Hand-over note: air gripper for a robot packing cell

The customer packs moulded housings, 70 to 90 mm wide, and picks each one from outside. They need a wide-opening, two-jaw parallel gripper, driven by air both ways. The housing must end up centred wherever it lay between the fingers.

**Work**
- Jaw travel: 20 mm each, 40 mm together.
- Payload: 0.23 kg.
- Grip on each finger: 45 N at 0.5 MPa, up to 40 mm above the finger screws; 60 N at 0.6 MPa, up to 20 mm above them.
- Jaw speed: 100 mm/s, 60 cycles a minute.
- Supply: filtered air, 0.6 MPa at most. It should start to move at 0.1 MPa. The cell has the valve and throttles, and keeps the air on while a part is held.

**Room and mass**
- Over everything, without fingers: 100 mm long closed, 145 mm open, 50 mm deep, 80 mm high.
- Mass: 0.8 kg at most.

**What it meets**
- Wrist plate, under the gripper: a 19 mm spigot, 2 mm high; two 3 mm dowels 36 mm apart across the jaw travel, standing 3 mm out; four M5 screws on 48 mm along the travel by 11 mm across.
- The customer's fingers: two M5 screws per jaw, 26 mm apart. Their pads lie in line with the jaws' inner faces.
- Hoses: M5 fittings, both on one long side.
- The customer will add magnetic switches outside to sense the jaws. We don't deliver these with the gripper.

**Surroundings**
- Indoors, up to 50 °C, with cardboard dust and plastic swarf.

We expect to sell 2,000 a year.

---

Sizes along the travel count from the gripper's middle, and heights from its base.

**What the brief means in forces**

The finger screws will sit 64 mm up and the pistons 21.5 mm up. A grip 20 mm above the screws therefore has a lever of 62.5 mm: 60 N × 62.5 mm = 3.75 N·m, which tries to tilt each jaw. At 45 N and 40 mm it is 3.7 N·m. Guiding against this tilt, in a short body, is the main problem.

**1. Jaws outside the body, on through shafts**

Jaws on rails along the top are the usual choice. For a 90 mm part, rails that stay under the full thickness of two 8 mm jaws when open need 90 + 2 × 8 = 106 mm of body, over the 100 mm allowed. So I put the jaws beyond the ends of a 60 mm body and hang each on two shafts that slide through it.

The inner faces stand 61 mm apart closed and 101 mm open. Each shaft's tail passes through an 11 mm hole in the other jaw and ends level with its outer face. When the jaws open, the tails draw back to 24 mm from the middle. The upper shafts' bearings end at 23.5 mm, so these shafts keep a guide 47 mm long.

**2. Two cylinders, not one**

The tilt presses the guide's ends with 3,750 / 47 = 80 N each. With friction of 0.1 and an estimated 10 N of seal drag, the thrust needed per jaw is:
- at 0.5 MPa: 45 × (1 + 0.2 × 82.5 / 47) + 10 = 71 N
- at 0.6 MPa: 60 × (1 + 0.2 × 62.5 / 47) + 10 = 86 N

Both ask for about 143 mm². A 16 mm bore round a 10 mm rod has 123 mm²; a 17 mm bore has 148 mm², so I take 17 mm. An 8 mm rod would allow a 16 mm bore, but leaves a shoulder only 0.5 mm wide round the 7 mm pilot that carries the piston.

A single 22 mm cylinder round a 10 mm rod has about the same total area, but then the second jaw's whole force passes through the gearing at every grip. With one piston per jaw the gearing carries only the difference. Side by side the bores need 2.5 + 17 + 5 + 17 + 2.5 = 44 mm of depth; the switch grooves bring the body to 49.6 mm.

**3. A pinion keeps the jaws central**

A slotted lever between the upper shafts, 20 mm apart, would swing 45 degrees each way and reach 14 mm from its pivot, so it needs an opening of more than 28 mm. A pinion of module 0.8 with 18 teeth is 16 mm over its tips and drops down a 19 mm bore. The upper shafts become its racks. The even number of teeth lets one rack serve both sides.

If one jaw is blocked, 89 N goes through the teeth:
- Torque: 89 N × 7.2 mm = 0.64 N·m.
- Tooth bending: 89 / (6 × 0.8 × 0.3) = 62 MPa, low for hardened C45, which yields above 400 MPa.
- Pin: both racks push it the same way, so 178 N × 4.5 mm on a 6 mm pin gives 38 MPa.

**4. Racks and rods as guides**

The rack is 13 mm thick at its jaw and 10 mm at its tail. If it takes the whole tilt alone, the worst place inside the body is the toothed 10 mm section, open: 3.03 N·m / 76 mm³ = 40 MPa, with 38 MPa in the wiper's 7 mm groove. Even trebled at sharp corners, that is half of the 240 MPa or so at which stainless 303 yields. At the jaw, the nut's 3.3 kN keeps the joint shut up to 3,300 N × 1.9 mm = 6.3 N·m.

Its teeth slide through the bushes and would damage a thin lining, so these are solid phosphor bronze. The piston rods are smooth and run in bought wrapped bushes. In an H7 seat the bronze bushes keep at least 0.011 mm of press, and 50 °C takes about 0.003 mm of it. The model must still call for H7 there.

**5. Cylinder covers at unequal depths**

The tail rod draws back into the body too. The tail covers therefore end 20.5 mm from the middle, and the open rod still stands 3.5 mm beyond. At the head covers' depth, 25.5 mm, its end would stop inside the seal.

Between the dampers there is 26 mm; less a 6 mm piston, that is the 20 mm stroke. Closed jaws stop 0.5 mm off the body, less up to 0.4 mm for the squashed damper and the tolerances.

**6. Air inside the block**

Two M5 ports sit 30 mm apart in the front. The left one opens and the right one closes. Drilled galleries under the cylinders feed both, with 2 mm of metal between the circuits. At 100 mm/s the air in each 2 mm riser moves at 148 × 100 / 3.14 = 4,700 mm/s, or 4.7 m/s. The hoses don't move with the jaws, and the gripper itself has no cables.

**7. Keeping dirt out, letting the field out**

Each rod seal has a scraper lip. A wiper in the body cleans each rack's thick end. No fixed lip could stay on the rack's tail and off its teeth, so that wiper rides on the tail and sweeps its bush outward at each closing.

A magnet in each rack's back runs level with a groove in the body's side. A body 44 mm deep has room for a groove of only 3.2 mm, which takes no standard switch, only a flat one made for it. So the body is 49.6 mm deep, and its 4.6 mm grooves take the common round 4 mm switch. Their floors lie 20.2 mm from the middle of the depth, so that a switch slides in from the end, past the 40 mm wide jaws.

**Making 2,000 a year**

- Body: aluminium 6063 extrusion with grooves, sawn, machined, honed and anodised. The solid block would be 1.3 kg in steel; with a third cut away, it would still be 0.9 kg, over the 0.8 kg allowed. Die casting risks pores in the honed bores.
- Jaws: aluminium 6061, milled from flat bar, one piece for both ends.
- Racks, rods, tail rods: stainless 303, turned and ground; rods and tail rods hard chromed.
- Pistons, covers, bronze bushes, pinion cover: turned.
- Pinion: turned, hobbed, hardened, ground.
- Seal plates: stamped. Dampers: moulded nitrile.
- Bought: seals, wipers, O-rings, wrapped bushes, magnets, pin, shim, wave washer, circlips, nuts, washers and ball plugs.

**Putting it together**

1. Press seven ball plugs and four bronze bushes into the body; fit the head wipers.
2. Clamp each piston between rod and tail rod, at 3 N·m with thread locker.
3. Slide the pistons in; close both ends of each bore with a cover, plate and ring.
4. Press in the pin, drop the shim over it, and slide in the greased racks.
5. Fit the jaws. Nuts get 4 N·m, which gives 4 / (0.2 × 0.006) = 3.3 kN.
6. Push both jaws shut, which times the racks. Drop in pinion, wave washer, cover and circlip.

For new seals, take it apart in reverse; the covers come out once the jaws are off.

**Check against the brief**

- Travel: met, 20 mm each.
- Parts of 70 to 90 mm: met, 61 to 101 mm between the jaws.
- Centring: met by the pinion; tooth and pin play can shift the middle by 0.12 / 2 + 0.04 = 0.1 mm.
- Grip: to be tested. The sums give 47 N and 62 N; both have little in hand.
- Payload: to be tested with the customer's pads; 45 N is 20 times the part's weight.
- Speed and cycles: to be tested. Two strokes take 0.4 s of each second.
- Start at 0.1 MPa: to be tested; 15 N of thrust against about 10 N of drag.
- Length: met, 88.6 mm closed and 128.6 mm open, over the studs.
- Depth and height: met, 49.6 and 71.5 mm.
- Mass: about 0.74 kg by estimate, to be weighed.
- Wrist plate, fingers, fittings: met, with a 19 mm recess 2.5 mm deep, 3 mm holes 36 mm apart and 3.5 mm deep, and M5 threads at 48 × 11 mm, 26 mm apart on the jaws, and in both ports.
- 50 °C: not yet met for the bronze bushes' press fits; once the model calls for H7 seats, at least 0.008 mm of press is left. Seals to be tested.
- Dust and swarf: to be tested. The rack's tail beyond its wiper isn't wiped.
- Switches: to be tested. The grooves take round 4 mm switches, and one must be tried there before release. By estimate the field at the switch is 4.5 mT; such switches commonly need 2 to 3 mT.

Still open:
- The grip is lost when the air is vented. The customer must say whether a burst hose may drop a part; if not, the closing port needs a pilot-operated check valve.
- In a hard closing the jaw can touch the body. Measure this at 100 mm/s with the customer's fingers on, and widen the 0.5 mm gap if it does.

design.py (build123d, millimetres) builds the pieces and their assembly, and ends with product, the parts list, where each made piece names the folder of its shop programs. Its other words: bodies: what moves as one, the first standing still; joins: how the copies of a body hold; joints: a tree, each at 0 in the pose drawn; flexible: thin and springy; stops: copies that meet at the end of a range; couples: gears, screws, belts and cables; order: each copy with the way it comes from, and how far; show: about six seconds of the product at work; bends: pressed aside as the other moves; yearly: how many are made in a year; spec: the ratings, loads, sizes and flows of such a product; drives: what moves each axis; tools: tool points with their payload; tolerances: datums, sizes and fits that matter, by piece.

FILE: design.py
"""Wide pneumatic parallel gripper: two 17 mm pistons, 40 mm stroke, the jaws kept central by two racks and a pinion."""
import math

from build123d import *


# The jaws travel along x. Sizes along x are those of the right jaw's side, closed; the left side is the same, turned half round about z.

# Threads and edges
M5, M5_PITCH, M5_SINK = 5, 0.8, 5.6
M6, M6_PITCH = 6, 1
DRILL_POINT = 140  # carbide drills
TAP_RUN_OUT = 1.5  # drilled beyond a blind thread
EDGE = 0.3  # broken edges
LEAD_ANGLE, CONE_ANGLE = 20, 30  # lead-ins that pass a seal: on the tail rod, and in bores

# Body
BODY_L, BODY_D, BODY_H = 60, 49.6, 57.5
END = BODY_L / 2
BODY_CHAMFER = 0.8
RACK_Y, RACK_Z = -10, 39.5
ROD_Y, ROD_Z = 11, 21.5
SLOT_MOUTH, SLOT_LIP, SLOT_DEPTH = 3, 0.8, 4.6  # for round 4 mm switches, which slide in from the end, past the jaws
SLOT_W, SLOT_R = 4.4, 2  # behind the lips
TOP_BORE, TOP_CHAMFER = 19, 0.4
MOUNT_X, MOUNT_Y, MOUNT_DEPTH = 46, 26, 7.5  # four M5 threads on top
SIDE_MOUNT_X, SIDE_MOUNT_Z, SIDE_MOUNT_DEPTH = 28, 51.5, 7  # two M5 threads in the back
BASE_MOUNT_X, BASE_MOUNT_Y = 48, 11  # four M5 threads for the wrist's adapter plate
RECESS_D, RECESS_DEPTH = TOP_BORE, 2.5  # H7, centres the base on that plate
DOWEL_Y, DOWEL_D, DOWEL_DEPTH = 36, 3, 3.5  # two H7 holes for ISO 8734 dowels, which clock it
REAM_STOCK, REAM_PAST = 0.2, 0.7  # a reamed hole is drilled so much smaller and deeper

# Air: M5 ports to ISO 16030, the left one opens and the right one closes.
# The closing circuit runs in a U round the back of the opening one, so that the two never cross and 2 mm of metal part them everywhere
OPEN_PORT_X, CLOSE_PORT_X, PORT_Z, PORT_DEPTH, PORT_SINK = -12.5, 17.5, 9, 6, 5.2
GALLERY_D, GALLERY_Y, GALLERY_Z = 5, 13, 7.5  # two galleries, drilled from the left end
GALLERIES = [(-GALLERY_Y, END - OPEN_PORT_X), (GALLERY_Y, END + CLOSE_PORT_X)]  # place and depth: opening, closing
INLET_D, INLET_Y, INLET_DEPTH = 2, 6, 16  # four risers from the base into the cylinders
INLETS = [(OPEN_PORT_X, INLET_Y), (-OPEN_PORT_X, -GALLERY_Y),  # tail chambers, rear and front
          (CLOSE_PORT_X, INLET_Y), (-CLOSE_PORT_X, -INLET_Y)]  # head chambers, rear and front
CROSS_D, CROSS_DEPTH = 3, BODY_D / 2 + INLET_Y + 0.5  # from the left port to its rear riser, and from the back through the closing gallery to its front riser
LONG_CROSS_D, LONG_CROSS_DEPTH = 3.8, BODY_D / 2 + GALLERY_Y  # from the right port to the closing gallery
RISER_BALL, GALLERY_BALL, BALL_PRESS, BALL_SUNK = 3.5, 5.5, 0.07, 0.3  # ball plugs, pressed in with anaerobic sealant
RISER_SEAT_D, GALLERY_SEAT_D = RISER_BALL - BALL_PRESS, GALLERY_BALL - BALL_PRESS
RISER_SEAT_DEPTH, GALLERY_SEAT_DEPTH, RISER_PILOT_DEPTH, GALLERY_PILOT_DEPTH = 2.7, 3.8, 5.5, 9

# Jaws
STROKE = 20  # of each jaw
JAW_GAP = 0.5  # to the body, closed; a squashed damper and the tolerances take up to 0.4 of it
JAW_X = END + JAW_GAP
JAW_FOOT, JAW_STEP, JAW_TOP = 9.5, 57, 71.5  # heights above the body's base
JAW_W, JAW_T, TIP_T = 40, 13.5, 8.5
FINGER_Y, FINGER_Z = 26, 64  # two M5 threads for the user's finger
PASS_D = 11  # the other jaw's shafts pass here
SPOT_D = 13.5  # seats of the piston rod's washer and of the rack
KEY_DEPTH, KEY_PLAY, KEY_R = 3, 0.06, 2.5  # the rack's seat takes its flats, and holds its teeth square to the pinion within 0.7 degrees
STUD_HOLE, STUD_L, STUD_THREAD = 6.2, 13.8, 9  # the length counts from the jaw's inner face
NUT_BORE, NUT_BORE_DEPTH = 16, 7.5  # takes a 10 mm socket
WASHER_ID, WASHER_OD, WASHER_T = 6.4, 12, 1.6
CONICAL_OD, CONICAL_T = 12.5, 1
NUT_AF, NUT_H = 10, 5.2
NUT_SEAT_X = JAW_X + JAW_T - NUT_BORE_DEPTH
TAIL_X = -44  # free ends of both shafts
SHAFT_LEAD = 1

# Cylinders
BORE = 17  # 148 mm2 round the 10 mm rod, as much as a 16 mm bore has round an 8 mm one
BORE_RA = 0.2  # honed after the risers are drilled, so that the piston seal meets no burr, and Ra 0.4 at most once anodised
SEAT_D = 18  # the whole step to the bore is a cone: it leads the seals in, and the cover's flange is caught between it and the ring
COVER_L, COVER_FLANGE, COVER_PLAY, FLANGE_PLAY = 9, 2.5, 0.08, 0.2  # the pilot alone centres the cover, with room for the anodising and the swell over its bush
COVER_FLOAT = 0.1  # under the flange, so that the ring always finds its groove
NOSE_D, NOSE_L = 15.6, 2  # the air comes in round the cover's nose, where no seal runs
HEAD_COVER_X = CLOSE_PORT_X - NOSE_L / 2  # inner face; the rod's spanner flats stay outside the seal's air lip
TAIL_COVER_X = OPEN_PORT_X + NOSE_L / 2  # it lies deeper, so that the tail rod never leaves its seal
COVER_HOLE = 10.4
O_CORD, O_DEPTH, O_WIDTH = 1, 0.8, 1.5  # 20% squeeze
COVER_O_ID, COVER_O_AT = 15, 3.2
DAMPER_OD, DAMPER_ID, DAMPER_T, DAMPER_SUNK, DAMPER_SEAT_D = 13.9, 10.6, 1.5, 0.5, 14
DAMPER_PROUD = DAMPER_T - DAMPER_SUNK
VENTS, VENT_W, VENT_DEPTH = 4, 1.5, 0.5  # grooves in the damper's face let the air under a piston that lies on it
ROD_SEAL_OD, ROD_SEAL_H, ROD_SEAL_POCKET = 14, 2.5, 2.7
LIP = 0.15  # how far a sealing lip is pressed
PLATE_OD, PLATE_ID, PLATE_T = 17.7, 11.5, 0.8
RING_T, RING_SLOT = 1, 1.1  # DIN 472 grooves
RING_GROOVE_D, RING_ID, RING_GAP, RING_LUG, RING_HOLE = 19, 14.4, 4, 3, 1

# Rods and pistons
ROD_D, ROD_PLAY = 10, 0.05  # f8 with the chrome
ROD_FLATS, ROD_FLAT_L = 8, 4  # they run out at 45 degrees, to spare the seal as it is fitted
PISTON_X = TAIL_COVER_X + DAMPER_PROUD  # closed, the piston lies on the tail damper
SHOULDER_X = HEAD_COVER_X - DAMPER_PROUD - STROKE  # open, it lies on the head damper
ROD_L, PISTON_L, TAIL_ROD_L = JAW_X - SHOULDER_X, SHOULDER_X - PISTON_X, PISTON_X - TAIL_X
PISTON_PLAY, PISTON_GROOVE_D, PISTON_GROOVE_W, PISTON_SEAL_W, PISTON_MOUTH = 0.15, 12, 2.4, 2, 7.7
PILOT_D, PILOT_L, PILOT_PLAY = 7, 10, 0.02  # H7/g6 through the piston and 4 into the tail rod: it holds the rod's halves in line
SPIGOT_L, SPIGOT_THREAD, PISTON_O_ID = 19, 7, 5  # pilot and thread together
TAIL_PILOT, TAIL_PILOT_DRILL, TAIL_THREAD, TAIL_DRILL = 6.5, 6.6, 15, 17
SOCKET_AF, SOCKET_PLAY, SOCKET_DEPTH, SOCKET_DRILL = 5, 0.05, 4, 5.5  # hexagon socket to tighten the tail rod

# Racks
RACK_D, RACK_TAIL_D, RACK_PLAY = 13, 10, 0.03
RACK_FLATS, RACK_FLAT_L = 12, 6.5  # they run out at 45 degrees, to lift the wiper's lip
RACK_L = JAW_X - TAIL_X
RACK_STEP_X = -5.5  # from the thick part to the tail
RACK_LAND = (-26.7, 8)  # the flat that carries the teeth always lies between the two wipers, and its end clears the pinion even with the jaw on the body
RACK_GAPS = range(-10, 2)  # tooth gaps, counted from the pinion's axis
CENTRE_D = 2.5  # 60 degree centre hole in the tail
RACK_WAY_D = 13.5
MAGNET_L, MAGNET_W, MAGNET_T = 4, 3, 1.5  # sunk in the rack's back, 7 from the middle of a switch, where it gives about 4.5 mT
MAGNET_X, MAGNET_FLOOR, MAGNET_PLAY = 1, 4.5, 0.2  # the floor counts from the rack's axis

# Guides and wipers
BUSH_WALL, ROD_BUSH_L = 1, 5  # the rods run in wrapped bushes to ISO 3547, the racks in solid bronze, which bears their teeth
BUSH_PRESS, BUSH_SHRINK, BUSH_LEAD = 0.04, 0.03, 0.4  # pressing a bronze bush in shrinks its bore to size
BEARING_X, BUSH_RELIEF = 23.5, 0.2  # further out both are bored free, so neither the flats nor the stretch that the open tail leaves bare carry load
HEAD_BUSH_X, TAIL_BUSH_X = 13.5, -7.2  # inner ends
HEAD_SEAT_D, TAIL_SEAT_D = RACK_D + 2 * BUSH_WALL, RACK_TAIL_D + 2 * BUSH_WALL
COLLAR_D, COLLAR_T, COLLAR_SEAT_D = 13.5, 1.5, 14  # the tail bush stops on its collar, flush with the body
HEAD_WIPER_OD, WIPER_H, WIPER_LIP_D = 16, 2.5, 11.6  # the free lip is narrower than the rack's flats, and follows them
WIPER_DEPTH, WIPER_SLOT, MOUTH_PLAY = 3, 2.2, 0.1  # the head wiper lies in a groove, behind a mouth that just passes the bush
WIPER_X = END - WIPER_DEPTH
HEAD_BUSH_L, TAIL_BUSH_L = WIPER_X - HEAD_BUSH_X, END + TAIL_BUSH_X
# The open tail withdraws into the body, so its wiper rides on it: it never leaves the bush, and sweeps it outward at each closing
TAIL_WIPER_X, TAIL_WIPER_SLOT = -27.5, 1.6
TAIL_WIPER_ID, TAIL_WIPER_H, TAIL_WIPER_LIP_D = 7, 1.5, 10.5

# Pinion
MODULE, TEETH, PRESSURE_ANGLE, BACKLASH = 0.8, 18, 20, 0.03
PITCH, PITCH_R = math.pi * MODULE, MODULE * TEETH / 2
RACK_PITCH_LINE = -RACK_Y - PITCH_R  # from the rack's axis
PINION_Z, PINION_W, PINION_PLAY = 35.5, 8, 0.04
TIP_LEAD, RIDGE, POINTING_R = 1.2, 0.3, 6.4  # the teeth are pointed at their lower end, and find their gaps from 0.6 off
HUB_D, HUB_TOP = 12, 10  # a collet holds the pinion here as it is fitted; the wave washer on it clears the racks
BOSS_D, BOSS_H = 9.8, 0.6  # centres the wave washer
SHIM_OD, SHIM_T = 12, 0.5
POCKET_D, POCKET_Z = 17, PINION_Z - SHIM_T
PIN_D, PIN_L, PIN_Z, PIN_PRESS = 6, 20, 29, 0.02
WAVE_OD, WAVE_ID, WAVE_T, WAVE_H = 12.6, 10, 0.2, 0.8

# The pinion's cover, in the top bore
CIRCLIP_Z, CIRCLIP_GROOVE_D, CIRCLIP_TURN = 51.2, 20, 65
CIRCLIP_B, CIRCLIP_LUG, CIRCLIP_HOLE, CIRCLIP_GAP = 2.2, 4.1, 2, 5
LID_T, LID_PLAY, LID_HUB_D = 2.5, 0.08, 13.5
LID_HOLE, LID_HOLE_DEPTH = 6.05, 3.2  # steadies the pin's top
LID_Z = PINION_Z + HUB_TOP + WAVE_H
LID_H = CIRCLIP_Z - LID_Z

UP = (Align.CENTER, Align.CENTER, Align.MIN)
DOWN = (Align.CENTER, Align.CENTER, Align.MAX)
SIDES = [Location(), Location((0, 0, 0), (0, 0, 180))]  # right, left


def tan(degrees):
    return math.tan(math.radians(degrees))


def point(d):
    """Length of a drill's point."""
    return d / 2 / tan(DRILL_POINT / 2)


def cone(wide, narrow):
    """Length of a lead-in between two diameters."""
    return (wide - narrow) / 2 / tan(CONE_ANGLE)


def pointing(r):
    """Depth of the vee that points the pinion's teeth, at radius r in the middle of a gap."""
    return r * math.sin(math.pi / TEETH) - RIDGE / 2


def rims(builder, d, z=None):
    """The round edges of diameter d, at height z if one is given."""
    edges = builder.edges().filter_by(GeomType.CIRCLE).filter_by(lambda e: abs(2 * e.radius - d) < 1e-4)
    return edges if z is None else edges.filter_by(lambda e: abs(e.arc_center.Z - z) < 1e-4)


def stepped_hole(*steps):
    """The room of a round hole along z, from the (diameter, z) of each corner of its wall."""
    with BuildPart(mode=Mode.PRIVATE) as room:
        with BuildSketch(Plane.XZ):
            Polygon(*dict.fromkeys([(0, steps[0][1]), *[(d / 2, z) for d, z in steps], (0, steps[-1][1])]), align=None)
        revolve(axis=Axis.Z)
    return room.part


def m5_hole(depth, sink=M5_SINK):
    """A countersunk blind M5 thread below z = 0."""
    core, drilled = M5 - M5_PITCH, depth + TAP_RUN_OUT
    return stepped_hole((sink, 0), (M5, (M5 - sink) / 2), (M5, -depth), (core, -depth), (core, -drilled), (0, -drilled - point(core)))


def drilled_hole(d, depth):
    return stepped_hole((d, 0), (d, -depth), (0, -depth - point(d)))


def reamed_hole(d, depth, pilot, pilot_depth):
    """A chamfered blind seat below z = 0, with its drilled pilot."""
    return stepped_hole((d + 2 * EDGE, 0), (d, -EDGE), (d, -depth), (pilot, -depth), (pilot, -pilot_depth), (0, -pilot_depth - point(pilot)))


def cover_seat(cover_x):
    """The wall of a cylinder from a cover's step to the end of the body."""
    outer = abs(cover_x) + COVER_L
    step, groove = outer - COVER_FLANGE - COVER_FLOAT, outer + PLATE_T
    wall = [(BORE, step), (SEAT_D, step + cone(SEAT_D, BORE)),
            (SEAT_D, groove), (RING_GROOVE_D, groove), (RING_GROOVE_D, groove + RING_SLOT), (SEAT_D, groove + RING_SLOT),
            (SEAT_D, END - EDGE), (SEAT_D + 2 * EDGE, END)]
    return [(d, math.copysign(x, cover_x)) for d, x in wall]


def rack_line():
    """The wall of a rack's bore, from the tail bush's collar to the head wiper."""
    mouth, rim, floor = HEAD_SEAT_D + MOUTH_PLAY, WIPER_X + WIPER_SLOT, COLLAR_T - END
    return [(COLLAR_SEAT_D + 2 * EDGE, -END), (COLLAR_SEAT_D, EDGE - END), (COLLAR_SEAT_D, floor),
            (TAIL_SEAT_D + 2 * EDGE, floor), (TAIL_SEAT_D, floor + EDGE), (TAIL_SEAT_D, TAIL_BUSH_X),
            (RACK_WAY_D, TAIL_BUSH_X), (RACK_WAY_D, HEAD_BUSH_X), (HEAD_SEAT_D, HEAD_BUSH_X), (HEAD_SEAT_D, WIPER_X),
            (HEAD_WIPER_OD, WIPER_X), (HEAD_WIPER_OD, rim), (mouth, rim), (mouth, END - EDGE), (mouth + 2 * EDGE, END)]


def body_outline():
    """The extruded outline, with a switch slot in each side."""
    with BuildSketch(mode=Mode.PRIVATE) as outline:
        Rectangle(BODY_D, BODY_H, align=(Align.CENTER, Align.MIN))
        chamfer(outline.vertices(), BODY_CHAMFER)
        with Locations((0, RACK_Z)):
            with GridLocations(BODY_D - SLOT_DEPTH, 0, 2, 1):
                Rectangle(SLOT_DEPTH, SLOT_MOUTH, mode=Mode.SUBTRACT)
            with GridLocations(BODY_D - SLOT_DEPTH - SLOT_LIP, 0, 2, 1):
                Rectangle(SLOT_DEPTH - SLOT_LIP, SLOT_W, mode=Mode.SUBTRACT)
        fillet(outline.vertices().filter_by(lambda v: abs(abs(v.Y - RACK_Z) - SLOT_W / 2) < 1e-4 and abs(v.X) < BODY_D / 2 - 2 * SLOT_LIP), SLOT_R)
        fillet(outline.vertices().filter_by(lambda v: abs(v.Y - RACK_Z) < SLOT_W and abs(v.X) > BODY_D / 2 - SLOT_LIP - EDGE), EDGE)
    return outline.sketch


def make_body():
    cylinder = stepped_hole(*cover_seat(TAIL_COVER_X)[::-1], *cover_seat(HEAD_COVER_X))
    rack_way = stepped_hole(*rack_line())
    pinion_pocket = stepped_hole(
        (TOP_BORE + 2 * TOP_CHAMFER, BODY_H), (TOP_BORE, BODY_H - TOP_CHAMFER),
        (TOP_BORE, CIRCLIP_Z + RING_SLOT), (CIRCLIP_GROOVE_D, CIRCLIP_Z + RING_SLOT), (CIRCLIP_GROOVE_D, CIRCLIP_Z), (TOP_BORE, CIRCLIP_Z),
        (TOP_BORE, CIRCLIP_Z - LID_T), (POCKET_D, CIRCLIP_Z - LID_T), (POCKET_D, POCKET_Z))
    pin_seat = reamed_hole(PIN_D - PIN_PRESS, POCKET_Z - PIN_Z, PIN_D - REAM_STOCK, POCKET_Z - PIN_Z + REAM_PAST)
    mount, side_mount, port = m5_hole(MOUNT_DEPTH), m5_hole(SIDE_MOUNT_DEPTH), m5_hole(PORT_DEPTH, PORT_SINK)
    recess = stepped_hole((RECESS_D + 2 * EDGE, 0), (RECESS_D, -EDGE), (RECESS_D, -RECESS_DEPTH))
    dowel_hole = reamed_hole(DOWEL_D, DOWEL_DEPTH, DOWEL_D - REAM_STOCK, DOWEL_DEPTH + REAM_PAST)
    cross, long_cross, inlet = drilled_hole(CROSS_D, CROSS_DEPTH), drilled_hole(LONG_CROSS_D, LONG_CROSS_DEPTH), drilled_hole(INLET_D, INLET_DEPTH)
    galleries = [(y, drilled_hole(GALLERY_D, depth)) for y, depth in GALLERIES]
    riser_seat = reamed_hole(RISER_SEAT_D, RISER_SEAT_DEPTH, RISER_BALL - REAM_STOCK, RISER_PILOT_DEPTH)
    gallery_seat = reamed_hole(GALLERY_SEAT_D, GALLERY_SEAT_DEPTH, GALLERY_BALL - REAM_STOCK, GALLERY_PILOT_DEPTH)
    outline = Plane.YZ.offset(-END) * body_outline()
    with BuildPart() as body:
        extrude(outline, amount=BODY_L, dir=(1, 0, 0))
        with BuildPart(mode=Mode.INTERSECT) as ends:  # both end faces are chamfered round their rim
            with BuildSketch(Plane.YZ.offset(-END)) as block:
                Rectangle(BODY_D, BODY_H, align=(Align.CENTER, Align.MIN))
                chamfer(block.vertices(), BODY_CHAMFER)
            extrude(amount=BODY_L)
            chamfer(ends.edges().filter_by(Plane.YZ), EDGE)
        for side in SIDES:
            with Locations(side * Location((0, ROD_Y, ROD_Z), (0, 90, 0))):
                add(cylinder, mode=Mode.SUBTRACT)
            with Locations(side * Location((0, RACK_Y, RACK_Z), (0, 90, 0))):
                add(rack_way, mode=Mode.SUBTRACT)
        add(pinion_pocket, mode=Mode.SUBTRACT)
        with Locations((0, 0, POCKET_Z)):
            add(pin_seat, mode=Mode.SUBTRACT)
        with Locations((0, 0, BODY_H)), GridLocations(MOUNT_X, MOUNT_Y, 2, 2):
            add(mount, mode=Mode.SUBTRACT)
        with Locations(Location((0, BODY_D / 2, SIDE_MOUNT_Z), (-90, 0, 0))), GridLocations(SIDE_MOUNT_X, 0, 2, 1):
            add(side_mount, mode=Mode.SUBTRACT)
        with Locations(Location((0, 0, 0), (180, 0, 0))):  # the face that goes on the wrist
            add(recess, mode=Mode.SUBTRACT)
            with GridLocations(BASE_MOUNT_X, BASE_MOUNT_Y, 2, 2):
                add(mount, mode=Mode.SUBTRACT)
            with GridLocations(0, DOWEL_Y, 1, 2):
                add(dowel_hole, mode=Mode.SUBTRACT)
        for y, gallery in galleries:
            with Locations(Location((-END, y, GALLERY_Z), (0, -90, 0))):
                add([gallery, gallery_seat], mode=Mode.SUBTRACT)
        for x, passage in ((OPEN_PORT_X, cross), (CLOSE_PORT_X, long_cross)):
            with Locations(Location((x, -BODY_D / 2, PORT_Z), (90, 0, 0))):
                add([port, passage], mode=Mode.SUBTRACT)
        with Locations(Location((-CLOSE_PORT_X, BODY_D / 2, PORT_Z), (-90, 0, 0))):
            add([cross, riser_seat], mode=Mode.SUBTRACT)
        with Locations(*[Location((x, y, 0), (180, 0, 0)) for x, y in INLETS]):
            add([inlet, riser_seat], mode=Mode.SUBTRACT)
    return body.part


def make_jaw():
    """The inner face lies at x = 0, and heights count from the body's base."""
    with BuildPart() as jaw:
        with BuildSketch(Plane.XZ):
            Polygon((0, JAW_FOOT), (JAW_T, JAW_FOOT), (JAW_T, JAW_STEP), (TIP_T, JAW_STEP), (TIP_T, JAW_TOP), (0, JAW_TOP), align=None)
        extrude(amount=JAW_W / 2, both=True)
        into_step = jaw.edges().filter_by(lambda e: any(math.dist((v.X, v.Z), (TIP_T, JAW_STEP)) < EDGE for v in e.vertices()))
        chamfer(jaw.edges() - into_step, EDGE)
        with Locations(Plane.YZ.offset(JAW_T)):
            with Locations((RACK_Y, RACK_Z), (ROD_Y, ROD_Z)):
                CounterBoreHole(STUD_HOLE / 2, NUT_BORE / 2, NUT_BORE_DEPTH)
            with Locations((-RACK_Y, RACK_Z), (-ROD_Y, ROD_Z)):
                Hole(PASS_D / 2)
        with Locations(Plane.YZ):
            with Locations((ROD_Y, ROD_Z)):
                Cylinder(SPOT_D / 2, WASHER_T, align=UP, mode=Mode.SUBTRACT)
            with Locations((0, FINGER_Z)), GridLocations(FINGER_Y, 0, 2, 1):
                Hole(M5 / 2)
        mouths = jaw.edges().filter_by(GeomType.CIRCLE).filter_by(lambda e: round(e.arc_center.X, 3) in (0, TIP_T, JAW_T))
        chamfer(mouths, EDGE)
        with BuildSketch(Plane.YZ) as key, Locations((RACK_Y, RACK_Z)):
            Circle(SPOT_D / 2)
            Rectangle(2 * SPOT_D, RACK_FLATS, mode=Mode.INTERSECT)
            fillet(key.vertices().filter_by(lambda v: abs(v.Y - RACK_Z) > KEY_R), KEY_R)
        extrude(amount=KEY_DEPTH, mode=Mode.SUBTRACT)
        chamfer(jaw.edges(Select.LAST).group_by(Axis.X)[0], EDGE)
    return jaw.part


def make_rack():
    """The jaw's inner face lies at z = 0, with the keyed end and the stud above it; the teeth point to +y."""
    tip, root = RACK_PITCH_LINE + MODULE, RACK_PITCH_LINE - 1.25 * MODULE
    wide, narrow = (PITCH / 4 + BACKLASH / 2 + (y - RACK_PITCH_LINE) * tan(PRESSURE_ANGLE) for y in (tip, root))
    head_d, tail_d, flat = RACK_D - RACK_PLAY, RACK_TAIL_D - RACK_PLAY, (RACK_FLATS - KEY_PLAY) / 2
    with BuildPart() as rack:
        with Locations((0, 0, KEY_DEPTH)):
            Cylinder(head_d / 2, JAW_X + KEY_DEPTH - RACK_STEP_X, align=DOWN)
        chamfer(rims(rack, head_d, KEY_DEPTH), EDGE)
        chamfer(rims(rack, head_d, RACK_STEP_X - JAW_X), 2 * EDGE)
        Cylinder(tail_d / 2, RACK_L, align=DOWN)
        chamfer(rims(rack, tail_d, -RACK_L), EDGE)
        with Locations((0, 0, -RACK_L)):
            Cone(CENTRE_D / 2, 0, CENTRE_D / 2 / tan(30), align=UP, mode=Mode.SUBTRACT)
        Cylinder(M6 / 2, STUD_L, align=UP)
        chamfer(rims(rack, M6, STUD_L), 2 * EDGE)
        with BuildSketch(Plane.XY.offset(TAIL_WIPER_X - JAW_X)):  # groove for the tail wiper
            Circle(RACK_D / 2)
            Circle(TAIL_WIPER_ID / 2, mode=Mode.SUBTRACT)
        extrude(amount=-TAIL_WIPER_SLOT, mode=Mode.SUBTRACT)
        with BuildSketch(Plane.XZ.offset(MAGNET_FLOOR)), Locations((0, MAGNET_X - JAW_X)):  # pocket for the magnet
            SlotCenterToCenter(MAGNET_L, MAGNET_W + MAGNET_PLAY, rotation=90)
        extrude(amount=RACK_D, mode=Mode.SUBTRACT)
        with BuildSketch(Plane.XZ):  # flats
            Polygon((flat, KEY_DEPTH), (flat, -RACK_FLAT_L), (RACK_D, flat - RACK_D - RACK_FLAT_L), (RACK_D, KEY_DEPTH), align=None)
            mirror(about=Plane.YZ)
        extrude(amount=RACK_D, both=True, mode=Mode.SUBTRACT)
        with BuildSketch(Plane.YZ):
            with Locations((tip, RACK_LAND[0] - JAW_X)):
                Rectangle(RACK_D, RACK_LAND[1] - RACK_LAND[0], align=(Align.MIN, Align.MIN))
            with Locations(*[(0, (k + 0.5) * PITCH - JAW_X) for k in RACK_GAPS]):
                Polygon((root, -narrow), (tip, -wide), (tip, wide), (root, narrow), align=None)
        extrude(amount=RACK_D, both=True, mode=Mode.SUBTRACT)
    return rack.part


def make_piston_rod():
    """The jaw's shoulder lies at z = 0 with the stud above it."""
    r, pilot = (ROD_D - ROD_PLAY) / 2, PILOT_D - PILOT_PLAY
    with BuildPart() as rod:
        Cylinder(r, ROD_L, align=DOWN)
        chamfer(rims(rod, 2 * r), EDGE)
        Cylinder(M6 / 2, STUD_L, align=UP)
        Cylinder(M6 / 2, ROD_L + SPIGOT_L, align=DOWN)
        chamfer(rims(rod, M6, STUD_L) + rims(rod, M6, -ROD_L - SPIGOT_L), 2 * EDGE)
        Cylinder(pilot / 2, ROD_L + PILOT_L, align=DOWN)
        with Locations((0, 0, -ROD_L - PILOT_L)):
            Cone(M6 / 2, pilot / 2, cone(pilot, M6), align=DOWN)
        with BuildSketch(Plane.XY.offset(-ROD_L - PISTON_L / 2)):  # groove for the O-ring inside the piston
            Circle(r)
            Circle(PILOT_D / 2 - O_DEPTH, mode=Mode.SUBTRACT)
        extrude(amount=O_WIDTH / 2, both=True, mode=Mode.SUBTRACT)
        with BuildSketch(Plane.YZ):  # spanner flats
            Polygon((ROD_FLATS / 2, 0), (ROD_FLATS / 2, -ROD_FLAT_L), (ROD_D, ROD_FLATS / 2 - ROD_D - ROD_FLAT_L), (ROD_D, 0), align=None)
            mirror(about=Plane.YZ)
        extrude(amount=ROD_D, both=True, mode=Mode.SUBTRACT)
    return rod.part


def make_tail_rod():
    """The free end lies at z = 0."""
    r, core = (ROD_D - ROD_PLAY) / 2, M6 - M6_PITCH
    thread = stepped_hole((PILOT_D + 2 * EDGE, 0), (PILOT_D, -EDGE), (PILOT_D, -TAIL_PILOT), (TAIL_PILOT_DRILL, -TAIL_PILOT), (M6, -TAIL_PILOT - point(TAIL_PILOT_DRILL - M6)),
                          (M6, -TAIL_THREAD), (core, -TAIL_THREAD), (core, -TAIL_DRILL), (0, -TAIL_DRILL - point(core)))
    pilot = stepped_hole((SOCKET_AF + 4 * EDGE, 0), (SOCKET_AF, 2 * EDGE), (SOCKET_AF, SOCKET_DRILL), (0, SOCKET_DRILL + point(SOCKET_AF)))
    with BuildPart() as rod:
        Cone(r - SHAFT_LEAD * tan(LEAD_ANGLE), r, SHAFT_LEAD, align=UP)
        with Locations((0, 0, TAIL_ROD_L)):
            Cylinder(r, TAIL_ROD_L - SHAFT_LEAD, align=DOWN)
            add(thread, mode=Mode.SUBTRACT)
        chamfer(rims(rod, 2 * r, TAIL_ROD_L), EDGE)
        add(pilot, mode=Mode.SUBTRACT)
        with BuildSketch():
            RegularPolygon((SOCKET_AF + SOCKET_PLAY) / 2, 6, major_radius=False)
        extrude(amount=SOCKET_DEPTH, mode=Mode.SUBTRACT)
    return rod.part


def make_piston():
    lead = cone(PISTON_MOUTH, PILOT_D)
    bore = stepped_hole((PISTON_MOUTH, 0), (PILOT_D, lead), (PILOT_D, PISTON_L - lead), (PISTON_MOUTH, PISTON_L))
    with BuildPart() as piston:
        Cylinder((BORE - PISTON_PLAY) / 2, PISTON_L, align=UP)
        chamfer(rims(piston, BORE - PISTON_PLAY), EDGE)
        add(bore, mode=Mode.SUBTRACT)
        with BuildSketch(Plane.XY.offset(PISTON_L / 2)):
            Circle(BORE / 2)
            Circle(PISTON_GROOVE_D / 2, mode=Mode.SUBTRACT)
        extrude(amount=PISTON_GROOVE_W / 2, both=True, mode=Mode.SUBTRACT)
    return piston.part


def bronze_bush(shaft, length, bearing, collar=False):
    """The inner end lies at z = 0, and the bore bears up to z = bearing."""
    bore, mouth, free, outside = shaft + BUSH_SHRINK, shaft + 2 * BUSH_LEAD, shaft + BUSH_RELIEF, shaft + 2 * BUSH_WALL + BUSH_PRESS
    room = stepped_hole((mouth, 0), (bore, cone(mouth, bore)), (bore, bearing), (free, bearing + EDGE), (free, length - EDGE), (free + EDGE, length))
    with BuildPart() as bush:
        Cylinder(outside / 2, length, align=UP)
        chamfer(rims(bush, outside, 0), EDGE)
        if collar:
            with Locations((0, 0, length)):
                Cylinder(COLLAR_D / 2, COLLAR_T, align=DOWN)
        add(room, mode=Mode.SUBTRACT)
    return bush.part


def make_rack_head_bush():
    return bronze_bush(RACK_D, HEAD_BUSH_L, BEARING_X - HEAD_BUSH_X)


def make_rack_tail_bush():
    return bronze_bush(RACK_TAIL_D, TAIL_BUSH_L, BEARING_X + TAIL_BUSH_X, collar=True)


def make_rod_cover():
    """The inner face lies at z = 0."""
    pilot, flange, step = BORE - COVER_PLAY, SEAT_D - FLANGE_PLAY, COVER_L - COVER_FLANGE
    with BuildPart() as cover:
        with BuildSketch(Plane.XZ):
            Polygon((0, 0), (NOSE_D / 2, 0), (NOSE_D / 2, NOSE_L), (pilot / 2 - EDGE, NOSE_L), (pilot / 2, NOSE_L + EDGE), (pilot / 2, step - cone(BORE, pilot)),
                    (flange / 2, step + cone(flange, BORE)), (flange / 2, COVER_L), (0, COVER_L), align=None)
        revolve(axis=Axis.Z)
        with Locations((0, 0, COVER_L)):
            CounterBoreHole(COVER_HOLE / 2, ROD_SEAL_OD / 2, ROD_SEAL_POCKET)
        Cylinder(DAMPER_SEAT_D / 2, DAMPER_SUNK, align=UP, mode=Mode.SUBTRACT)
        Cylinder(ROD_D / 2 + BUSH_WALL, DAMPER_SUNK + ROD_BUSH_L, align=UP, mode=Mode.SUBTRACT)
        chamfer(rims(cover, ROD_SEAL_OD, COVER_L) + rims(cover, ROD_D + 2 * BUSH_WALL, DAMPER_SUNK), EDGE)
        with BuildSketch(Plane.XY.offset(COVER_O_AT)):
            Circle(BORE / 2)
            Circle(BORE / 2 - O_DEPTH, mode=Mode.SUBTRACT)
        extrude(amount=O_WIDTH, mode=Mode.SUBTRACT)
    return cover.part


def flat_ring(outside, inside, thickness):
    with BuildPart() as ring:
        Cylinder(outside / 2, thickness, align=UP)
        Hole(inside / 2)
    return ring.part


def make_seal_plate():
    return flat_ring(PLATE_OD, PLATE_ID, PLATE_T)


def make_damper():
    """Nitrile of 90 Shore A. The face that the piston meets lies at z = 0."""
    with BuildPart() as damper:
        Cylinder(DAMPER_OD / 2, DAMPER_T, align=UP)
        Hole(DAMPER_ID / 2)
        with PolarLocations(DAMPER_ID / 2, VENTS):
            Box(DAMPER_OD / 2, VENT_W, VENT_DEPTH, align=UP, mode=Mode.SUBTRACT)
    return damper.part


def make_pinion():
    base, tip, root = PITCH_R * math.cos(math.radians(PRESSURE_ANGLE)), PITCH_R + MODULE, PITCH_R - 1.25 * MODULE

    def involute(r):
        angle = math.acos(min(base / r, 1))
        return math.tan(angle) - angle

    def flank(r):
        """The point at radius r on the upper flank of the tooth that lies along +x."""
        half = (PITCH / 2 - BACKLASH) / (2 * PITCH_R) + involute(PITCH_R) - involute(r)
        return r * math.cos(half), r * math.sin(half)

    with BuildSketch() as tooth:
        with BuildLine():
            Line((0, 0), flank(base))
            Spline(*[flank(base + (tip - base) * (k / 6) ** 2) for k in range(7)])
            mirror(about=Plane.XZ)
            ThreePointArc(flank(tip), (tip, 0), (flank(tip)[0], -flank(tip)[1]))
        make_face()
    with BuildPart() as vee:  # runs out through a gap, and bevels the ends of both its flanks
        for r in (POINTING_R, tip):
            with BuildSketch(Plane.YZ.offset(r)):
                Polygon((-pointing(r) - EDGE, -EDGE), (pointing(r) + EDGE, -EDGE), (0, pointing(r)), align=None)
        loft(ruled=True)
        with BuildSketch(Plane.YZ.offset(POINTING_R)):
            Polygon((0, -EDGE), (pointing(POINTING_R) + EDGE, -EDGE), (0, pointing(POINTING_R)), align=None)
        revolve(axis=Axis((POINTING_R, 0, 0), (0, 0, 1)), revolution_arc=180)
    with BuildPart() as pinion:
        with BuildSketch():
            Circle(root)
            with PolarLocations(0, TEETH):
                add(tooth.sketch)
        extrude(amount=PINION_W, dir=(0, 0, 1))
        with BuildSketch(Plane.XZ):
            Polygon((tip - TIP_LEAD, 0), (tip + TIP_LEAD, 0), (tip + TIP_LEAD, 2 * TIP_LEAD), align=None)
        revolve(axis=Axis.Z, mode=Mode.SUBTRACT)
        with PolarLocations(0, TEETH, start_angle=180 / TEETH):
            add(vee.part, mode=Mode.SUBTRACT)
        with Locations((0, 0, PINION_W)):
            Cylinder(HUB_D / 2, HUB_TOP - PINION_W, align=UP)
        Cylinder(BOSS_D / 2, HUB_TOP + BOSS_H, align=UP)
        Hole((PIN_D + PINION_PLAY) / 2)  # ground after hardening, to run on the bought pin
        chamfer(rims(pinion, PIN_D + PINION_PLAY), EDGE)
    return pinion.part


def make_pinion_cover():
    """The hub's face, which bears on the wave washer, lies at z = 0."""
    with BuildPart() as lid:
        Cylinder(LID_HUB_D / 2, LID_H, align=UP)
        with Locations((0, 0, LID_H)):
            Cylinder((TOP_BORE - LID_PLAY) / 2, LID_T, align=DOWN)
        Cylinder(LID_HOLE / 2, LID_HOLE_DEPTH, align=UP, mode=Mode.SUBTRACT)
        chamfer(rims(lid, LID_HUB_D, 0) + rims(lid, LID_HOLE, 0) + rims(lid, TOP_BORE - LID_PLAY, LID_H - LID_T), EDGE)
    return lid.part


# Bought pieces

def make_rod_bush():
    with BuildPart() as bush:
        Cylinder(ROD_D / 2 + BUSH_WALL, ROD_BUSH_L, align=UP)
        Hole(ROD_D / 2)
        chamfer(bush.edges().filter_by(GeomType.CIRCLE), EDGE)
        with Locations((0, -ROD_D / 2, 0)):
            Box(0.1, ROD_D, 3 * ROD_BUSH_L, mode=Mode.SUBTRACT)  # the butt joint
    return bush.part


def make_rod_seal():
    """Its cup opens to -z, toward the air; the scraper lip is on top."""
    inner, outer, h = ROD_D / 2, ROD_SEAL_OD / 2, ROD_SEAL_H
    w = outer - inner
    with BuildPart() as seal:
        with BuildSketch(Plane.XZ):
            Polygon((inner, 0), (inner + 0.3 * w, 0), (inner + w / 2, 0.3 * h), (outer - 0.3 * w, 0), (outer, 0), (outer + LIP, 0.2 * h),
                    (outer + LIP, 0.4 * h), (outer - LIP, h), (inner - LIP / 2, h), (inner + 2 * LIP, 0.7 * h), (inner - LIP, 0.4 * h), (inner - LIP, 0.2 * h), align=None)
        revolve(axis=Axis.Z)
    return seal.part


def make_head_wiper():
    """Its heel lies on z = 0 and its lip points outward, to +z. The lip is round as sold, and is drawn as it sits on the flats of the closed rack."""
    inner, outer, lip, h = RACK_D / 2, HEAD_WIPER_OD / 2, WIPER_LIP_D / 2, WIPER_H
    with BuildPart() as wiper:
        with BuildSketch(Plane.XZ):
            Polygon((inner + 2 * LIP, 0), (outer, 0), (outer + LIP, 0.2 * h), (outer + LIP, 0.8 * h), ((inner + outer) / 2, 0.8 * h), (inner + 2 * LIP, 0.7 * h),
                    (lip + LIP, h), (lip, h), (lip, 0.9 * h), (inner + 2 * LIP, 0.45 * h), align=None)
        revolve(axis=Axis.Z)
        with BuildSketch():
            Circle(inner - LIP)
            Rectangle(WIPER_LIP_D + KEY_PLAY, RACK_D, mode=Mode.INTERSECT)
        extrude(amount=h, mode=Mode.SUBTRACT)
    return wiper.part


def make_tail_wiper():
    """Its heel lies on z = 0; its cup opens to +z, toward the dirt, with the lip outside."""
    inner, outer, lip, h = TAIL_WIPER_ID / 2, RACK_TAIL_D / 2, TAIL_WIPER_LIP_D / 2, TAIL_WIPER_H
    with BuildPart() as wiper:
        with BuildSketch(Plane.XZ):
            Polygon((inner, 0), (outer - LIP, 0), (lip, 0.7 * h), (lip, 0.9 * h), (outer - LIP, h), ((inner + outer) / 2, 0.6 * h),
                    (inner + 2 * LIP, h), (inner - LIP, 0.9 * h), (inner - LIP, 0.7 * h), align=None)
        revolve(axis=Axis.Z)
    return wiper.part


def make_piston_seal():
    inner, outer = PISTON_GROOVE_D / 2 - LIP, BORE / 2 + LIP
    with BuildPart() as seal:
        with BuildSketch(Plane.XZ), Locations(((inner + outer) / 2, 0)):
            SlotOverall(outer - inner, PISTON_SEAL_W)
        revolve(axis=Axis.Z)
    return seal.part


def make_o_ring(bore):
    with BuildPart() as ring:
        Torus((bore + O_CORD) / 2, O_CORD / 2)
    return ring.part


def make_magnet():
    with BuildPart() as magnet:
        Box(MAGNET_W, MAGNET_T, MAGNET_L, align=(Align.CENTER, Align.MAX, Align.CENTER))
    return magnet.part


def make_inverted_ring():
    """No lugs point inward, which leaves the bore clear for the rod."""
    middle = (RING_GROOVE_D + RING_ID) / 4 - EDGE
    across = (RING_GAP + RING_LUG) / 2
    with BuildPart() as ring:
        with BuildSketch():
            Circle(RING_GROOVE_D / 2)
            Circle(RING_ID / 2, mode=Mode.SUBTRACT)
            Rectangle(RING_GAP, RING_GROOVE_D, align=(Align.CENTER, Align.MAX), mode=Mode.SUBTRACT)
            with Locations((0, -math.sqrt(middle ** 2 - across ** 2))), GridLocations(2 * across, 0, 2, 1):
                Circle(RING_HOLE / 2, mode=Mode.SUBTRACT)  # for the pliers
        extrude(amount=RING_T)
    return ring.part


def make_circlip():
    outer = CIRCLIP_GROOVE_D / 2
    reach, across = outer - CIRCLIP_LUG + CIRCLIP_HOLE, CIRCLIP_GAP / 2 + CIRCLIP_HOLE
    turn = math.asin(across / reach)
    with BuildPart() as ring:
        with BuildSketch() as flat:
            Circle(outer + CIRCLIP_B)
            with Locations((0, -0.2 * CIRCLIP_B)):
                Circle(outer - 0.8 * CIRCLIP_B, mode=Mode.SUBTRACT)  # the ring thins toward its lugs
            with Locations(Location((0, 0, 0), (0, 0, math.degrees(turn)))), Locations((-CIRCLIP_GAP / 4, -outer)):
                Rectangle(2 * CIRCLIP_HOLE + CIRCLIP_GAP / 2, 2 * CIRCLIP_LUG)
            mirror(about=Plane.YZ)
            Circle(outer, mode=Mode.INTERSECT)
            Rectangle(CIRCLIP_GAP, 2 * outer, align=(Align.CENTER, Align.MAX), mode=Mode.SUBTRACT)
            fillet(flat.vertices(), 0.2 * CIRCLIP_B)
            with Locations((0, -reach * math.cos(turn))), GridLocations(2 * across, 0, 2, 1):
                Circle(CIRCLIP_HOLE / 2, mode=Mode.SUBTRACT)  # for the pliers
        extrude(amount=RING_T)
    return ring.part


def make_wave_washer():
    """Three waves, pressed from 1.18 to their working height."""
    turns, wave = [math.radians(a) for a in range(0, 360, 10)], (WAVE_H - WAVE_T) / 2
    inner, outer = (Edge.make_spline([(d / 2 * math.cos(a), d / 2 * math.sin(a), wave + wave * math.cos(3 * a)) for a in turns], periodic=True)
                    for d in (WAVE_ID, WAVE_OD))
    with BuildPart() as washer:
        extrude(Face.make_surface_from_curves(inner, outer), amount=WAVE_T, dir=(0, 0, 1))
    return washer.part


def make_pinion_pin():
    with BuildPart() as pin:
        Cylinder(PIN_D / 2, PIN_L, align=UP)
        chamfer(rims(pin, PIN_D), EDGE)
    return pin.part


def make_jaw_nut():
    corner, face = NUT_AF / math.sqrt(3), (NUT_AF - EDGE) / 2
    bevel = (corner - face) * tan(30)
    with BuildPart() as nut:
        with BuildSketch(Plane.XZ):
            Polygon((M6 / 2, 0), (face, 0), (corner, bevel), (corner, NUT_H - bevel), (face, NUT_H), (M6 / 2, NUT_H), align=None)
        revolve(axis=Axis.Z)
        with BuildSketch():
            RegularPolygon(NUT_AF / 2, 6, major_radius=False)
        extrude(amount=NUT_H, mode=Mode.INTERSECT)
    return nut.part


def make_ball_plug(d):
    with BuildPart() as ball:
        Sphere(d / 2)
    return ball.part


def on_rod(x, way=1):
    """Places on the right and the left piston's axis, with z toward that side's jaw (way = -1: away from it)."""
    return [side * Location((x, ROD_Y, ROD_Z), (0, 90 * way, 0)) for side in SIDES]


def on_rack(x, way=1):
    return [side * Location((x, RACK_Y, RACK_Z), (0, 90 * way, 0)) for side in SIDES]


def in_covers(z):
    """Places z outside the inner face of each cover: right head, left head, right tail, left tail."""
    return on_rod(HEAD_COVER_X + z) + on_rod(TAIL_COVER_X - z, -1)

GALLERY_PLUG_AT, RISER_PLUG_AT = GALLERY_BALL / 2 + BALL_SUNK, RISER_BALL / 2 + BALL_SUNK
PLUGS = {"Gallery plug": [((GALLERY_PLUG_AT - END, y, GALLERY_Z), [-1, 0, 0]) for y, _ in GALLERIES],  # each one's place, and the way it comes from
         "Riser plug": [*[((x, y, RISER_PLUG_AT), [0, 0, -1]) for x, y in INLETS], ((-CLOSE_PORT_X, BODY_D / 2 - RISER_PLUG_AT, PORT_Z), [0, 1, 0])]}

if __name__ == "__main__":
    jaw, rack, piston_rod, tail_rod = make_jaw(), make_rack(), make_piston_rod(), make_tail_rod()
    piston, magnet = make_piston(), make_magnet()
    rod_cover, seal_plate, damper, inverted_ring = make_rod_cover(), make_seal_plate(), make_damper(), make_inverted_ring()
    rod_bush, head_bush, tail_bush = make_rod_bush(), make_rack_head_bush(), make_rack_tail_bush()
    rod_seal, piston_seal, cover_o_ring, piston_o_ring = make_rod_seal(), make_piston_seal(), make_o_ring(COVER_O_ID), make_o_ring(PISTON_O_ID)
    head_wiper, tail_wiper = make_head_wiper(), make_tail_wiper()
    washer, conical_washer = flat_ring(WASHER_OD, WASHER_ID, WASHER_T), flat_ring(CONICAL_OD, WASHER_ID, CONICAL_T)  # the cone is drawn pressed flat
    jaw_nut, gallery_plug, riser_plug = make_jaw_nut(), make_ball_plug(GALLERY_BALL), make_ball_plug(RISER_BALL)
    assembly = Compound(children=[
        Location() * make_body(),  # Body-1
        *[side * Location((JAW_X, 0, 0)) * jaw for side in SIDES],  # Jaw
        *[place * rack for place in on_rack(JAW_X)],  # Rack
        *[place * piston_rod for place in on_rod(JAW_X)],  # Piston rod
        *[place * tail_rod for place in on_rod(TAIL_X)],  # Tail rod
        *[place * piston for place in on_rod(PISTON_X)],  # Piston
        *[place * piston_seal for place in on_rod(PISTON_X + PISTON_L / 2)],  # Piston seal
        *[place * piston_o_ring for place in on_rod(PISTON_X + PISTON_L / 2)],  # Piston O-ring
        *[place * Location((0, -MAGNET_FLOOR, 0)) * magnet for place in on_rack(MAGNET_X)],  # Magnet
        *[place * washer for place in on_rod(JAW_X)],  # Washer
        *[place * conical_washer for place in on_rack(NUT_SEAT_X) + on_rod(NUT_SEAT_X)],  # Conical washer
        *[place * jaw_nut for place in on_rack(NUT_SEAT_X + CONICAL_T) + on_rod(NUT_SEAT_X + CONICAL_T)],  # Jaw nut
        *[place * rod_cover for place in in_covers(0)],  # Rod cover
        *[place * damper for place in in_covers(-DAMPER_PROUD)],  # Damper
        *[place * rod_bush for place in in_covers(DAMPER_SUNK)],  # Rod bush
        *[place * cover_o_ring for place in in_covers(COVER_O_AT + O_WIDTH / 2)],  # Cover O-ring
        *[place * rod_seal for place in in_covers(COVER_L - ROD_SEAL_POCKET)],  # Rod seal
        *[place * seal_plate for place in in_covers(COVER_L)],  # Seal plate
        *[place * inverted_ring for place in in_covers(COVER_L + PLATE_T)],  # Retaining ring
        *[place * head_bush for place in on_rack(HEAD_BUSH_X)],  # Rack head bush
        *[place * tail_bush for place in on_rack(TAIL_BUSH_X, -1)],  # Rack tail bush
        *[place * head_wiper for place in on_rack(WIPER_X)],  # Head wiper
        *[place * tail_wiper for place in on_rack(TAIL_WIPER_X, -1)],  # Tail wiper
        *[Location(at) * gallery_plug for at, _ in PLUGS["Gallery plug"]],  # Gallery plug
        *[Location(at) * riser_plug for at, _ in PLUGS["Riser plug"]],  # Riser plug
        Location((0, 0, PIN_Z)) * make_pinion_pin(),  # Pinion pin-1
        Location((0, 0, POCKET_Z)) * flat_ring(SHIM_OD, PIN_D + PINION_PLAY, SHIM_T),  # Shim-1
        Location((0, 0, PINION_Z)) * make_pinion(),  # Pinion-1
        Location((0, 0, PINION_Z + HUB_TOP)) * make_wave_washer(),  # Wave washer-1
        Location((0, 0, LID_Z)) * make_pinion_cover(),  # Pinion cover-1
        Location((0, 0, CIRCLIP_Z), (0, 0, CIRCLIP_TURN)) * make_circlip(),  # Circlip-1
    ])


def m6(male, start, end):
    return {"male": male, "d": M6, "pitch": M6_PITCH, "from": [0, 0, start], "to": [0, 0, end]}


def fit_size(d, z, size):
    """The tolerance of the round face of diameter d at height z."""
    return {"features": [{"at": [d / 2, 0, z], "size": size}]}


def moving_side(n):
    """All that moves with jaw n."""
    single = ("Jaw", "Rack", "Magnet", "Tail wiper", "Piston rod", "Tail rod", "Piston", "Piston seal", "Piston O-ring", "Washer")
    return [f"{name}-{n}" for name in single] + [f"{name}-{k}" for name in ("Conical washer", "Jaw nut") for k in (n, n + 2)]


def put(copy, way, travel):
    """A step of assembly along x."""
    return {"put": [copy], "from": [way, 0, 0], "travel": travel}


def drop(copy):
    """A step of assembly down the top bore."""
    return {"put": [copy], "from": [0, 0, 1], "travel": 35}


def fit_piston(n, way):
    """The tail rod is tightened to 3 N m. A fitting sleeve takes the seal past the ring's groove."""
    return [{"group": f"sealed piston {n}", "steps": [{"put": [f"Piston-{n}"]}, put(f"Piston seal-{n}", way, 8)]},
            {"group": f"rod {n}", "steps": [{"put": [f"Piston rod-{n}"]}, put(f"Piston O-ring-{n}", -way, 20),
                                            put(f"@sealed piston {n}", -way, 22), put(f"Tail rod-{n}", -way, 15)]},
            put(f"@rod {n}", way, 80)]


def fit_rack(n, way):
    """The rack goes in greased. A fitting sleeve takes its teeth past the head wiper."""
    return [{"group": f"rack {n}", "steps": [{"put": [f"Rack-{n}"]}, {"put": [f"Magnet-{n}"], "from": [0, -way, 0], "travel": 5}, put(f"Tail wiper-{n}", -way, 20)]},
            put(f"@rack {n}", way, 80)]


def fit_cover(n, way):
    return [{"group": f"cover {n}", "steps": [{"put": [f"Rod cover-{n}"]}, put(f"Rod bush-{n}", -way, 8), put(f"Damper-{n}", -way, 5),
                                              put(f"Cover O-ring-{n}", -way, 8), put(f"Rod seal-{n}", way, 5)]},
            put(f"@cover {n}", way, 35), put(f"Seal plate-{n}", way, 25), put(f"Retaining ring-{n}", way, 25)]


def fit_jaw(n, way):
    """The nuts run free, and get thread locker and 4 N m, which gives 3.3 kN. The jaw holds the rack by its flats; a straight key holds the rod by its tail's socket."""
    return [put(f"Washer-{n}", way, 16), put(f"Jaw-{n}", way, 20), *[put(f"{name}-{k}", way, 12) for k in (n, n + 2) for name in ("Conical washer", "Jaw nut")]]


JAWS = [(1, 1), (2, -1)]  # number, and the way along x from which it is fitted
COVERS = JAWS + [(3, -1), (4, 1)]
THRUST = round(0.5 * math.pi / 4 * (BORE ** 2 - ROD_D ** 2))  # N of one piston at 0.5 MPa; the seals take about 10, and the bushes the more, the longer the fingers are
GRIP, GRIP_PEAK, GRIP_SPEED = 45, 60, 100  # N at 0.5 MPa up to 40 mm above the finger threads, N at 0.6 MPa up to 20 mm, mm/s

# Supply: filtered air at 0.1 to 0.6 MPa from one 5/2 valve with meter-out throttles. The gripper has no electrics, and lets go when it is vented.
# Valve, stop circuit, guarding of the closing jaws, fittings, hoses and switches belong to the host.
product = {
    "name": "Wide pneumatic parallel gripper, 17 mm bore, 40 mm stroke",
    "yearly": 2000,
    "pieces": {
        "Body": {"folder": "body", "material": "aluminium 6063-T6", "finish": "matt anodised aluminium"},
        "Jaw": {"folder": "jaw", "material": "aluminium 6061-T6", "finish": "black anodised"},
        "Rack": {"folder": "rack", "material": "stainless steel 303", "finish": "ground stainless steel", "threads": [m6(True, STUD_L, STUD_L - STUD_THREAD)]},
        "Piston rod": {"folder": "piston_rod", "material": "stainless steel 303", "finish": "chrome",
                       "threads": [m6(True, STUD_L, STUD_L - STUD_THREAD), m6(True, -ROD_L - SPIGOT_L, -ROD_L - SPIGOT_L + SPIGOT_THREAD)]},
        "Tail rod": {"folder": "tail_rod", "material": "stainless steel 303", "finish": "chrome", "threads": [m6(False, TAIL_ROD_L - TAIL_PILOT, TAIL_ROD_L - TAIL_THREAD)]},
        "Piston": {"folder": "piston", "material": "brass C360", "finish": "brass"},
        "Rack head bush": {"folder": "rack_head_bush", "material": "phosphor bronze", "finish": "bronze"},
        "Rack tail bush": {"folder": "rack_tail_bush", "material": "phosphor bronze", "finish": "bronze"},
        "Rod cover": {"folder": "rod_cover", "material": "aluminium 6061-T6", "finish": "anodised aluminium"},
        "Seal plate": {"folder": "seal_plate", "material": "steel DC01", "finish": "nickel"},
        "Damper": {"folder": "damper", "material": "rubber NBR", "finish": "black rubber"},
        "Pinion": {"folder": "pinion", "material": "steel C45", "finish": "steel"},
        "Pinion cover": {"folder": "pinion_cover", "material": "steel C45", "finish": "grey steel"},  # dull nickel plate
        "Pinion pin": {"bought": "hardened dowel pin 6 m6 x 20, steel, ISO 8734", "material": "hardened steel, 60 HRC", "finish": "ground steel", "grams": 4.4},
        "Shim": {"bought": "shim ring 6 x 12 x 0.5, steel, DIN 988", "material": "steel", "finish": "bright steel", "grams": 0.3},
        "Wave washer": {"bought": "wave spring washer for bearing 624, 12.6 x 10 x 0.2, 15 N", "material": "spring steel", "finish": "blackened spring steel", "grams": 0.07, "flexible": True},
        "Circlip": {"bought": "bore circlip DIN 472 19 x 1, groove 20 x 1.1", "material": "spring steel", "finish": "blackened spring steel", "grams": 0.8},
        "Retaining ring": {"bought": "inverted bore circlip JV 18 x 1, groove 19 x 1.1", "material": "spring steel", "finish": "blackened spring steel", "grams": 0.8},
        "Rod bush": {"bought": "wrapped composite bush 10 x 12 x 5", "material": "mild steel strip with sintered bronze and PTFE lining", "finish": "tin-plated steel", "grams": 1.3},
        "Rod seal": {"bought": "pneumatic rod seal with scraper lip 10 x 14 x 2.5, NBR, 10 bar", "material": "rubber NBR", "finish": "black rubber", "grams": 0.2},
        "Head wiper": {"bought": "wiper seal 13 x 16 x 2.5, NBR", "material": "rubber NBR", "finish": "black rubber", "grams": 0.2},
        "Tail wiper": {"bought": "piston wiper cup 10 x 7 x 1.5, NBR", "material": "rubber NBR", "finish": "black rubber", "grams": 0.07},
        "Piston seal": {"bought": "double-acting pneumatic piston seal 17 x 12 x 2, NBR, 10 bar", "material": "rubber NBR", "finish": "black rubber", "grams": 0.25},
        "Cover O-ring": {"bought": "ORING 15x1", "material": "rubber NBR"},
        "Piston O-ring": {"bought": "ORING 5x1", "material": "rubber NBR"},
        "Magnet": {"bought": "block magnet 4 x 3 x 1.5, magnetised along its length, neodymium", "material": "neodymium magnet", "finish": "nickel", "grams": 0.14},
        "Washer": {"bought": "ISO7089 M6"},
        "Conical washer": {"bought": "conical spring washer JIS B 1251 for M6, 6.4 x 12.5 x 1", "material": "spring steel", "finish": "nickel", "grams": 0.7},
        "Jaw nut": {"bought": "ISO4032 M6"},
        "Gallery plug": {"bought": "BALL 5.5", "material": "stainless steel"},
        "Riser plug": {"bought": "BALL 3.5", "material": "stainless steel"},
    },
    "bodies": {"body": ["Body-1"], "right side": moving_side(1), "left side": moving_side(2), "gear": ["Pinion-1"]},
    "joins": [
        *[[f"{name}-{n + 1}", "Body-1", "press"] for name, plugs in PLUGS.items() for n in range(len(plugs))],
        *[[f"{name}-{n}", "Body-1", "press"] for name in ("Rack head bush", "Rack tail bush") for n, _ in JAWS],
        *[[f"Rod bush-{n}", f"Rod cover-{n}", "press"] for n, _ in COVERS],
        *[[f"Damper-{n}", f"Rod cover-{n}", "glue"] for n, _ in COVERS],
        *[[f"Magnet-{n}", f"Rack-{n}", "glue"] for n, _ in JAWS],
        *[[f"Tail rod-{n}", f"Piston rod-{n}", "glue"] for n, _ in JAWS],  # screwed on with thread locker
        *[[f"Retaining ring-{n}", "Body-1", "snap"] for n, _ in COVERS],
        ["Pinion pin-1", "Body-1", "press"],
        ["Circlip-1", "Body-1", "snap"],
    ],
    "tolerances": {  # the bushes stay tight up to 60 C: the bronze ones are s6 on their seats' size, as in ISO 4379, and the wrapped ones take an H7 seat
        "Rack head bush": fit_size(HEAD_SEAT_D + BUSH_PRESS, HEAD_BUSH_L / 2, "h6"),
        "Rack tail bush": fit_size(TAIL_SEAT_D + BUSH_PRESS, TAIL_BUSH_L / 2, "h6"),
        "Rod cover": fit_size(ROD_D + 2 * BUSH_WALL, DAMPER_SUNK + ROD_BUSH_L / 2, "H7"),
        "Body": {"features": [{"at": [0, way * ROD_Y, ROD_Z - BORE / 2], "size": "H7", "ra": BORE_RA} for _, way in JAWS]},
    },
    "joints": [
        {"name": "right jaw", "type": "slide", "on": "body", "moves": "right side", "at": [0, RACK_Y, RACK_Z], "axis": [1, 0, 0], "range": [0, STROKE]},
        {"name": "pinion", "type": "hinge", "on": "body", "moves": "gear", "at": [0, 0, RACK_Z], "axis": [0, 0, 1], "range": [0, math.degrees(STROKE / PITCH_R)]},
        {"name": "left jaw", "type": "slide", "on": "body", "moves": "left side", "at": [0, -RACK_Y, RACK_Z], "axis": [-1, 0, 0], "range": [0, STROKE]},
    ],
    "couples": [
        {"follows": "pinion", "drive": "right jaw", "ratio": math.degrees(1 / PITCH_R), "between": ["Pinion-1", "Rack-1"]},
        {"follows": "left jaw", "drive": "pinion", "ratio": math.radians(PITCH_R), "between": ["Rack-2", "Pinion-1"]},
    ],
    "stops": [
        {"joint": "right jaw", "at": 0, "between": ["Piston-1", "Damper-3"]},
        {"joint": "right jaw", "at": STROKE, "between": ["Piston-1", "Damper-1"]},
        {"joint": "left jaw", "at": 0, "between": ["Piston-2", "Damper-4"]},
        {"joint": "left jaw", "at": STROKE, "between": ["Piston-2", "Damper-2"]},
    ],
    "bends": [[f"Head wiper-{n}", f"Rack-{n}"] for n, _ in JAWS],  # the ramps of the flats lift the lip
    "drives": [  # one valve works both cylinders and the pinion ties them, so the two are one axis
        {"joint": "right jaw", "by": ["Body-1", "Piston-1"], "rated": GRIP, "peak": GRIP_PEAK, "speed": GRIP_SPEED},
        {"joint": "left jaw", "by": ["Body-1", "Piston-2"], "rated": GRIP, "peak": GRIP_PEAK, "speed": GRIP_SPEED},
    ],
    "tools": [{"on": "Jaw-1", "at": [JAW_X, 0, FINGER_Z], "payload_kg": 0.23}],
    "order": [
        {"put": ["Body-1"]},
        *[{"put": [f"{name}-{n + 1}"], "from": way, "travel": 6} for name, plugs in PLUGS.items() for n, (_, way) in enumerate(plugs)],
        *[step for n, way in JAWS for step in (put(f"Rack head bush-{n}", way, 20), put(f"Head wiper-{n}", way, 6), put(f"Rack tail bush-{n}", -way, 25))],
        *[step for n, way in JAWS for step in fit_piston(n, way)],
        *[step for n, way in COVERS for step in fit_cover(n, way)],
        drop("Pinion pin-1"), drop("Shim-1"),
        *[step for n, way in JAWS for step in fit_rack(n, way)],
        *[step for n, way in JAWS for step in fit_jaw(n, way)],
        # Both jaws are pushed shut, which squares and times the racks for the pinion
        drop("Pinion-1"), drop("Wave washer-1"), drop("Pinion cover-1"), drop("Circlip-1"),
    ],
    "show": [
        {"move": {"right jaw": STROKE}, "seconds": 1.8},
        {"move": {"right jaw": 0}, "seconds": 1.8},
        {"move": {"right jaw": STROKE}, "seconds": 1.2},
        {"move": {"right jaw": 0}, "seconds": 1.2},
    ],
    "spec": {
        "size": [2 * (JAW_X + STUD_L), BODY_D, JAW_TOP],
        "grams": 740,
        "mates": [["Body-1", "M5"], ["Jaw-1", "M5"], ["Jaw-2", "M5"]],
        "work": [{"drive": "right jaw", "by": "fluid", "out": "left jaw", "travel": STROKE, "newtons": GRIP, "rated": THRUST}],
        "loads": [{"in": "Body-1", "bar": 6},
                  *[{"on": f"Jaw-{n}", "newtons": GRIP_PEAK, "way": [way, 0, 0], "at": [way * JAW_X, 0, FINGER_Z]} for n, way in JAWS]],
        "flows": [{"of": "air", "bar": 6, "in": [port, 1 - BODY_D / 2, PORT_Z], "out": [x, y, ROD_Z - BORE / 2], "bore": 1.5}
                  for port, (x, y) in zip((OPEN_PORT_X, OPEN_PORT_X, CLOSE_PORT_X, CLOSE_PORT_X), INLETS)],
    },
}
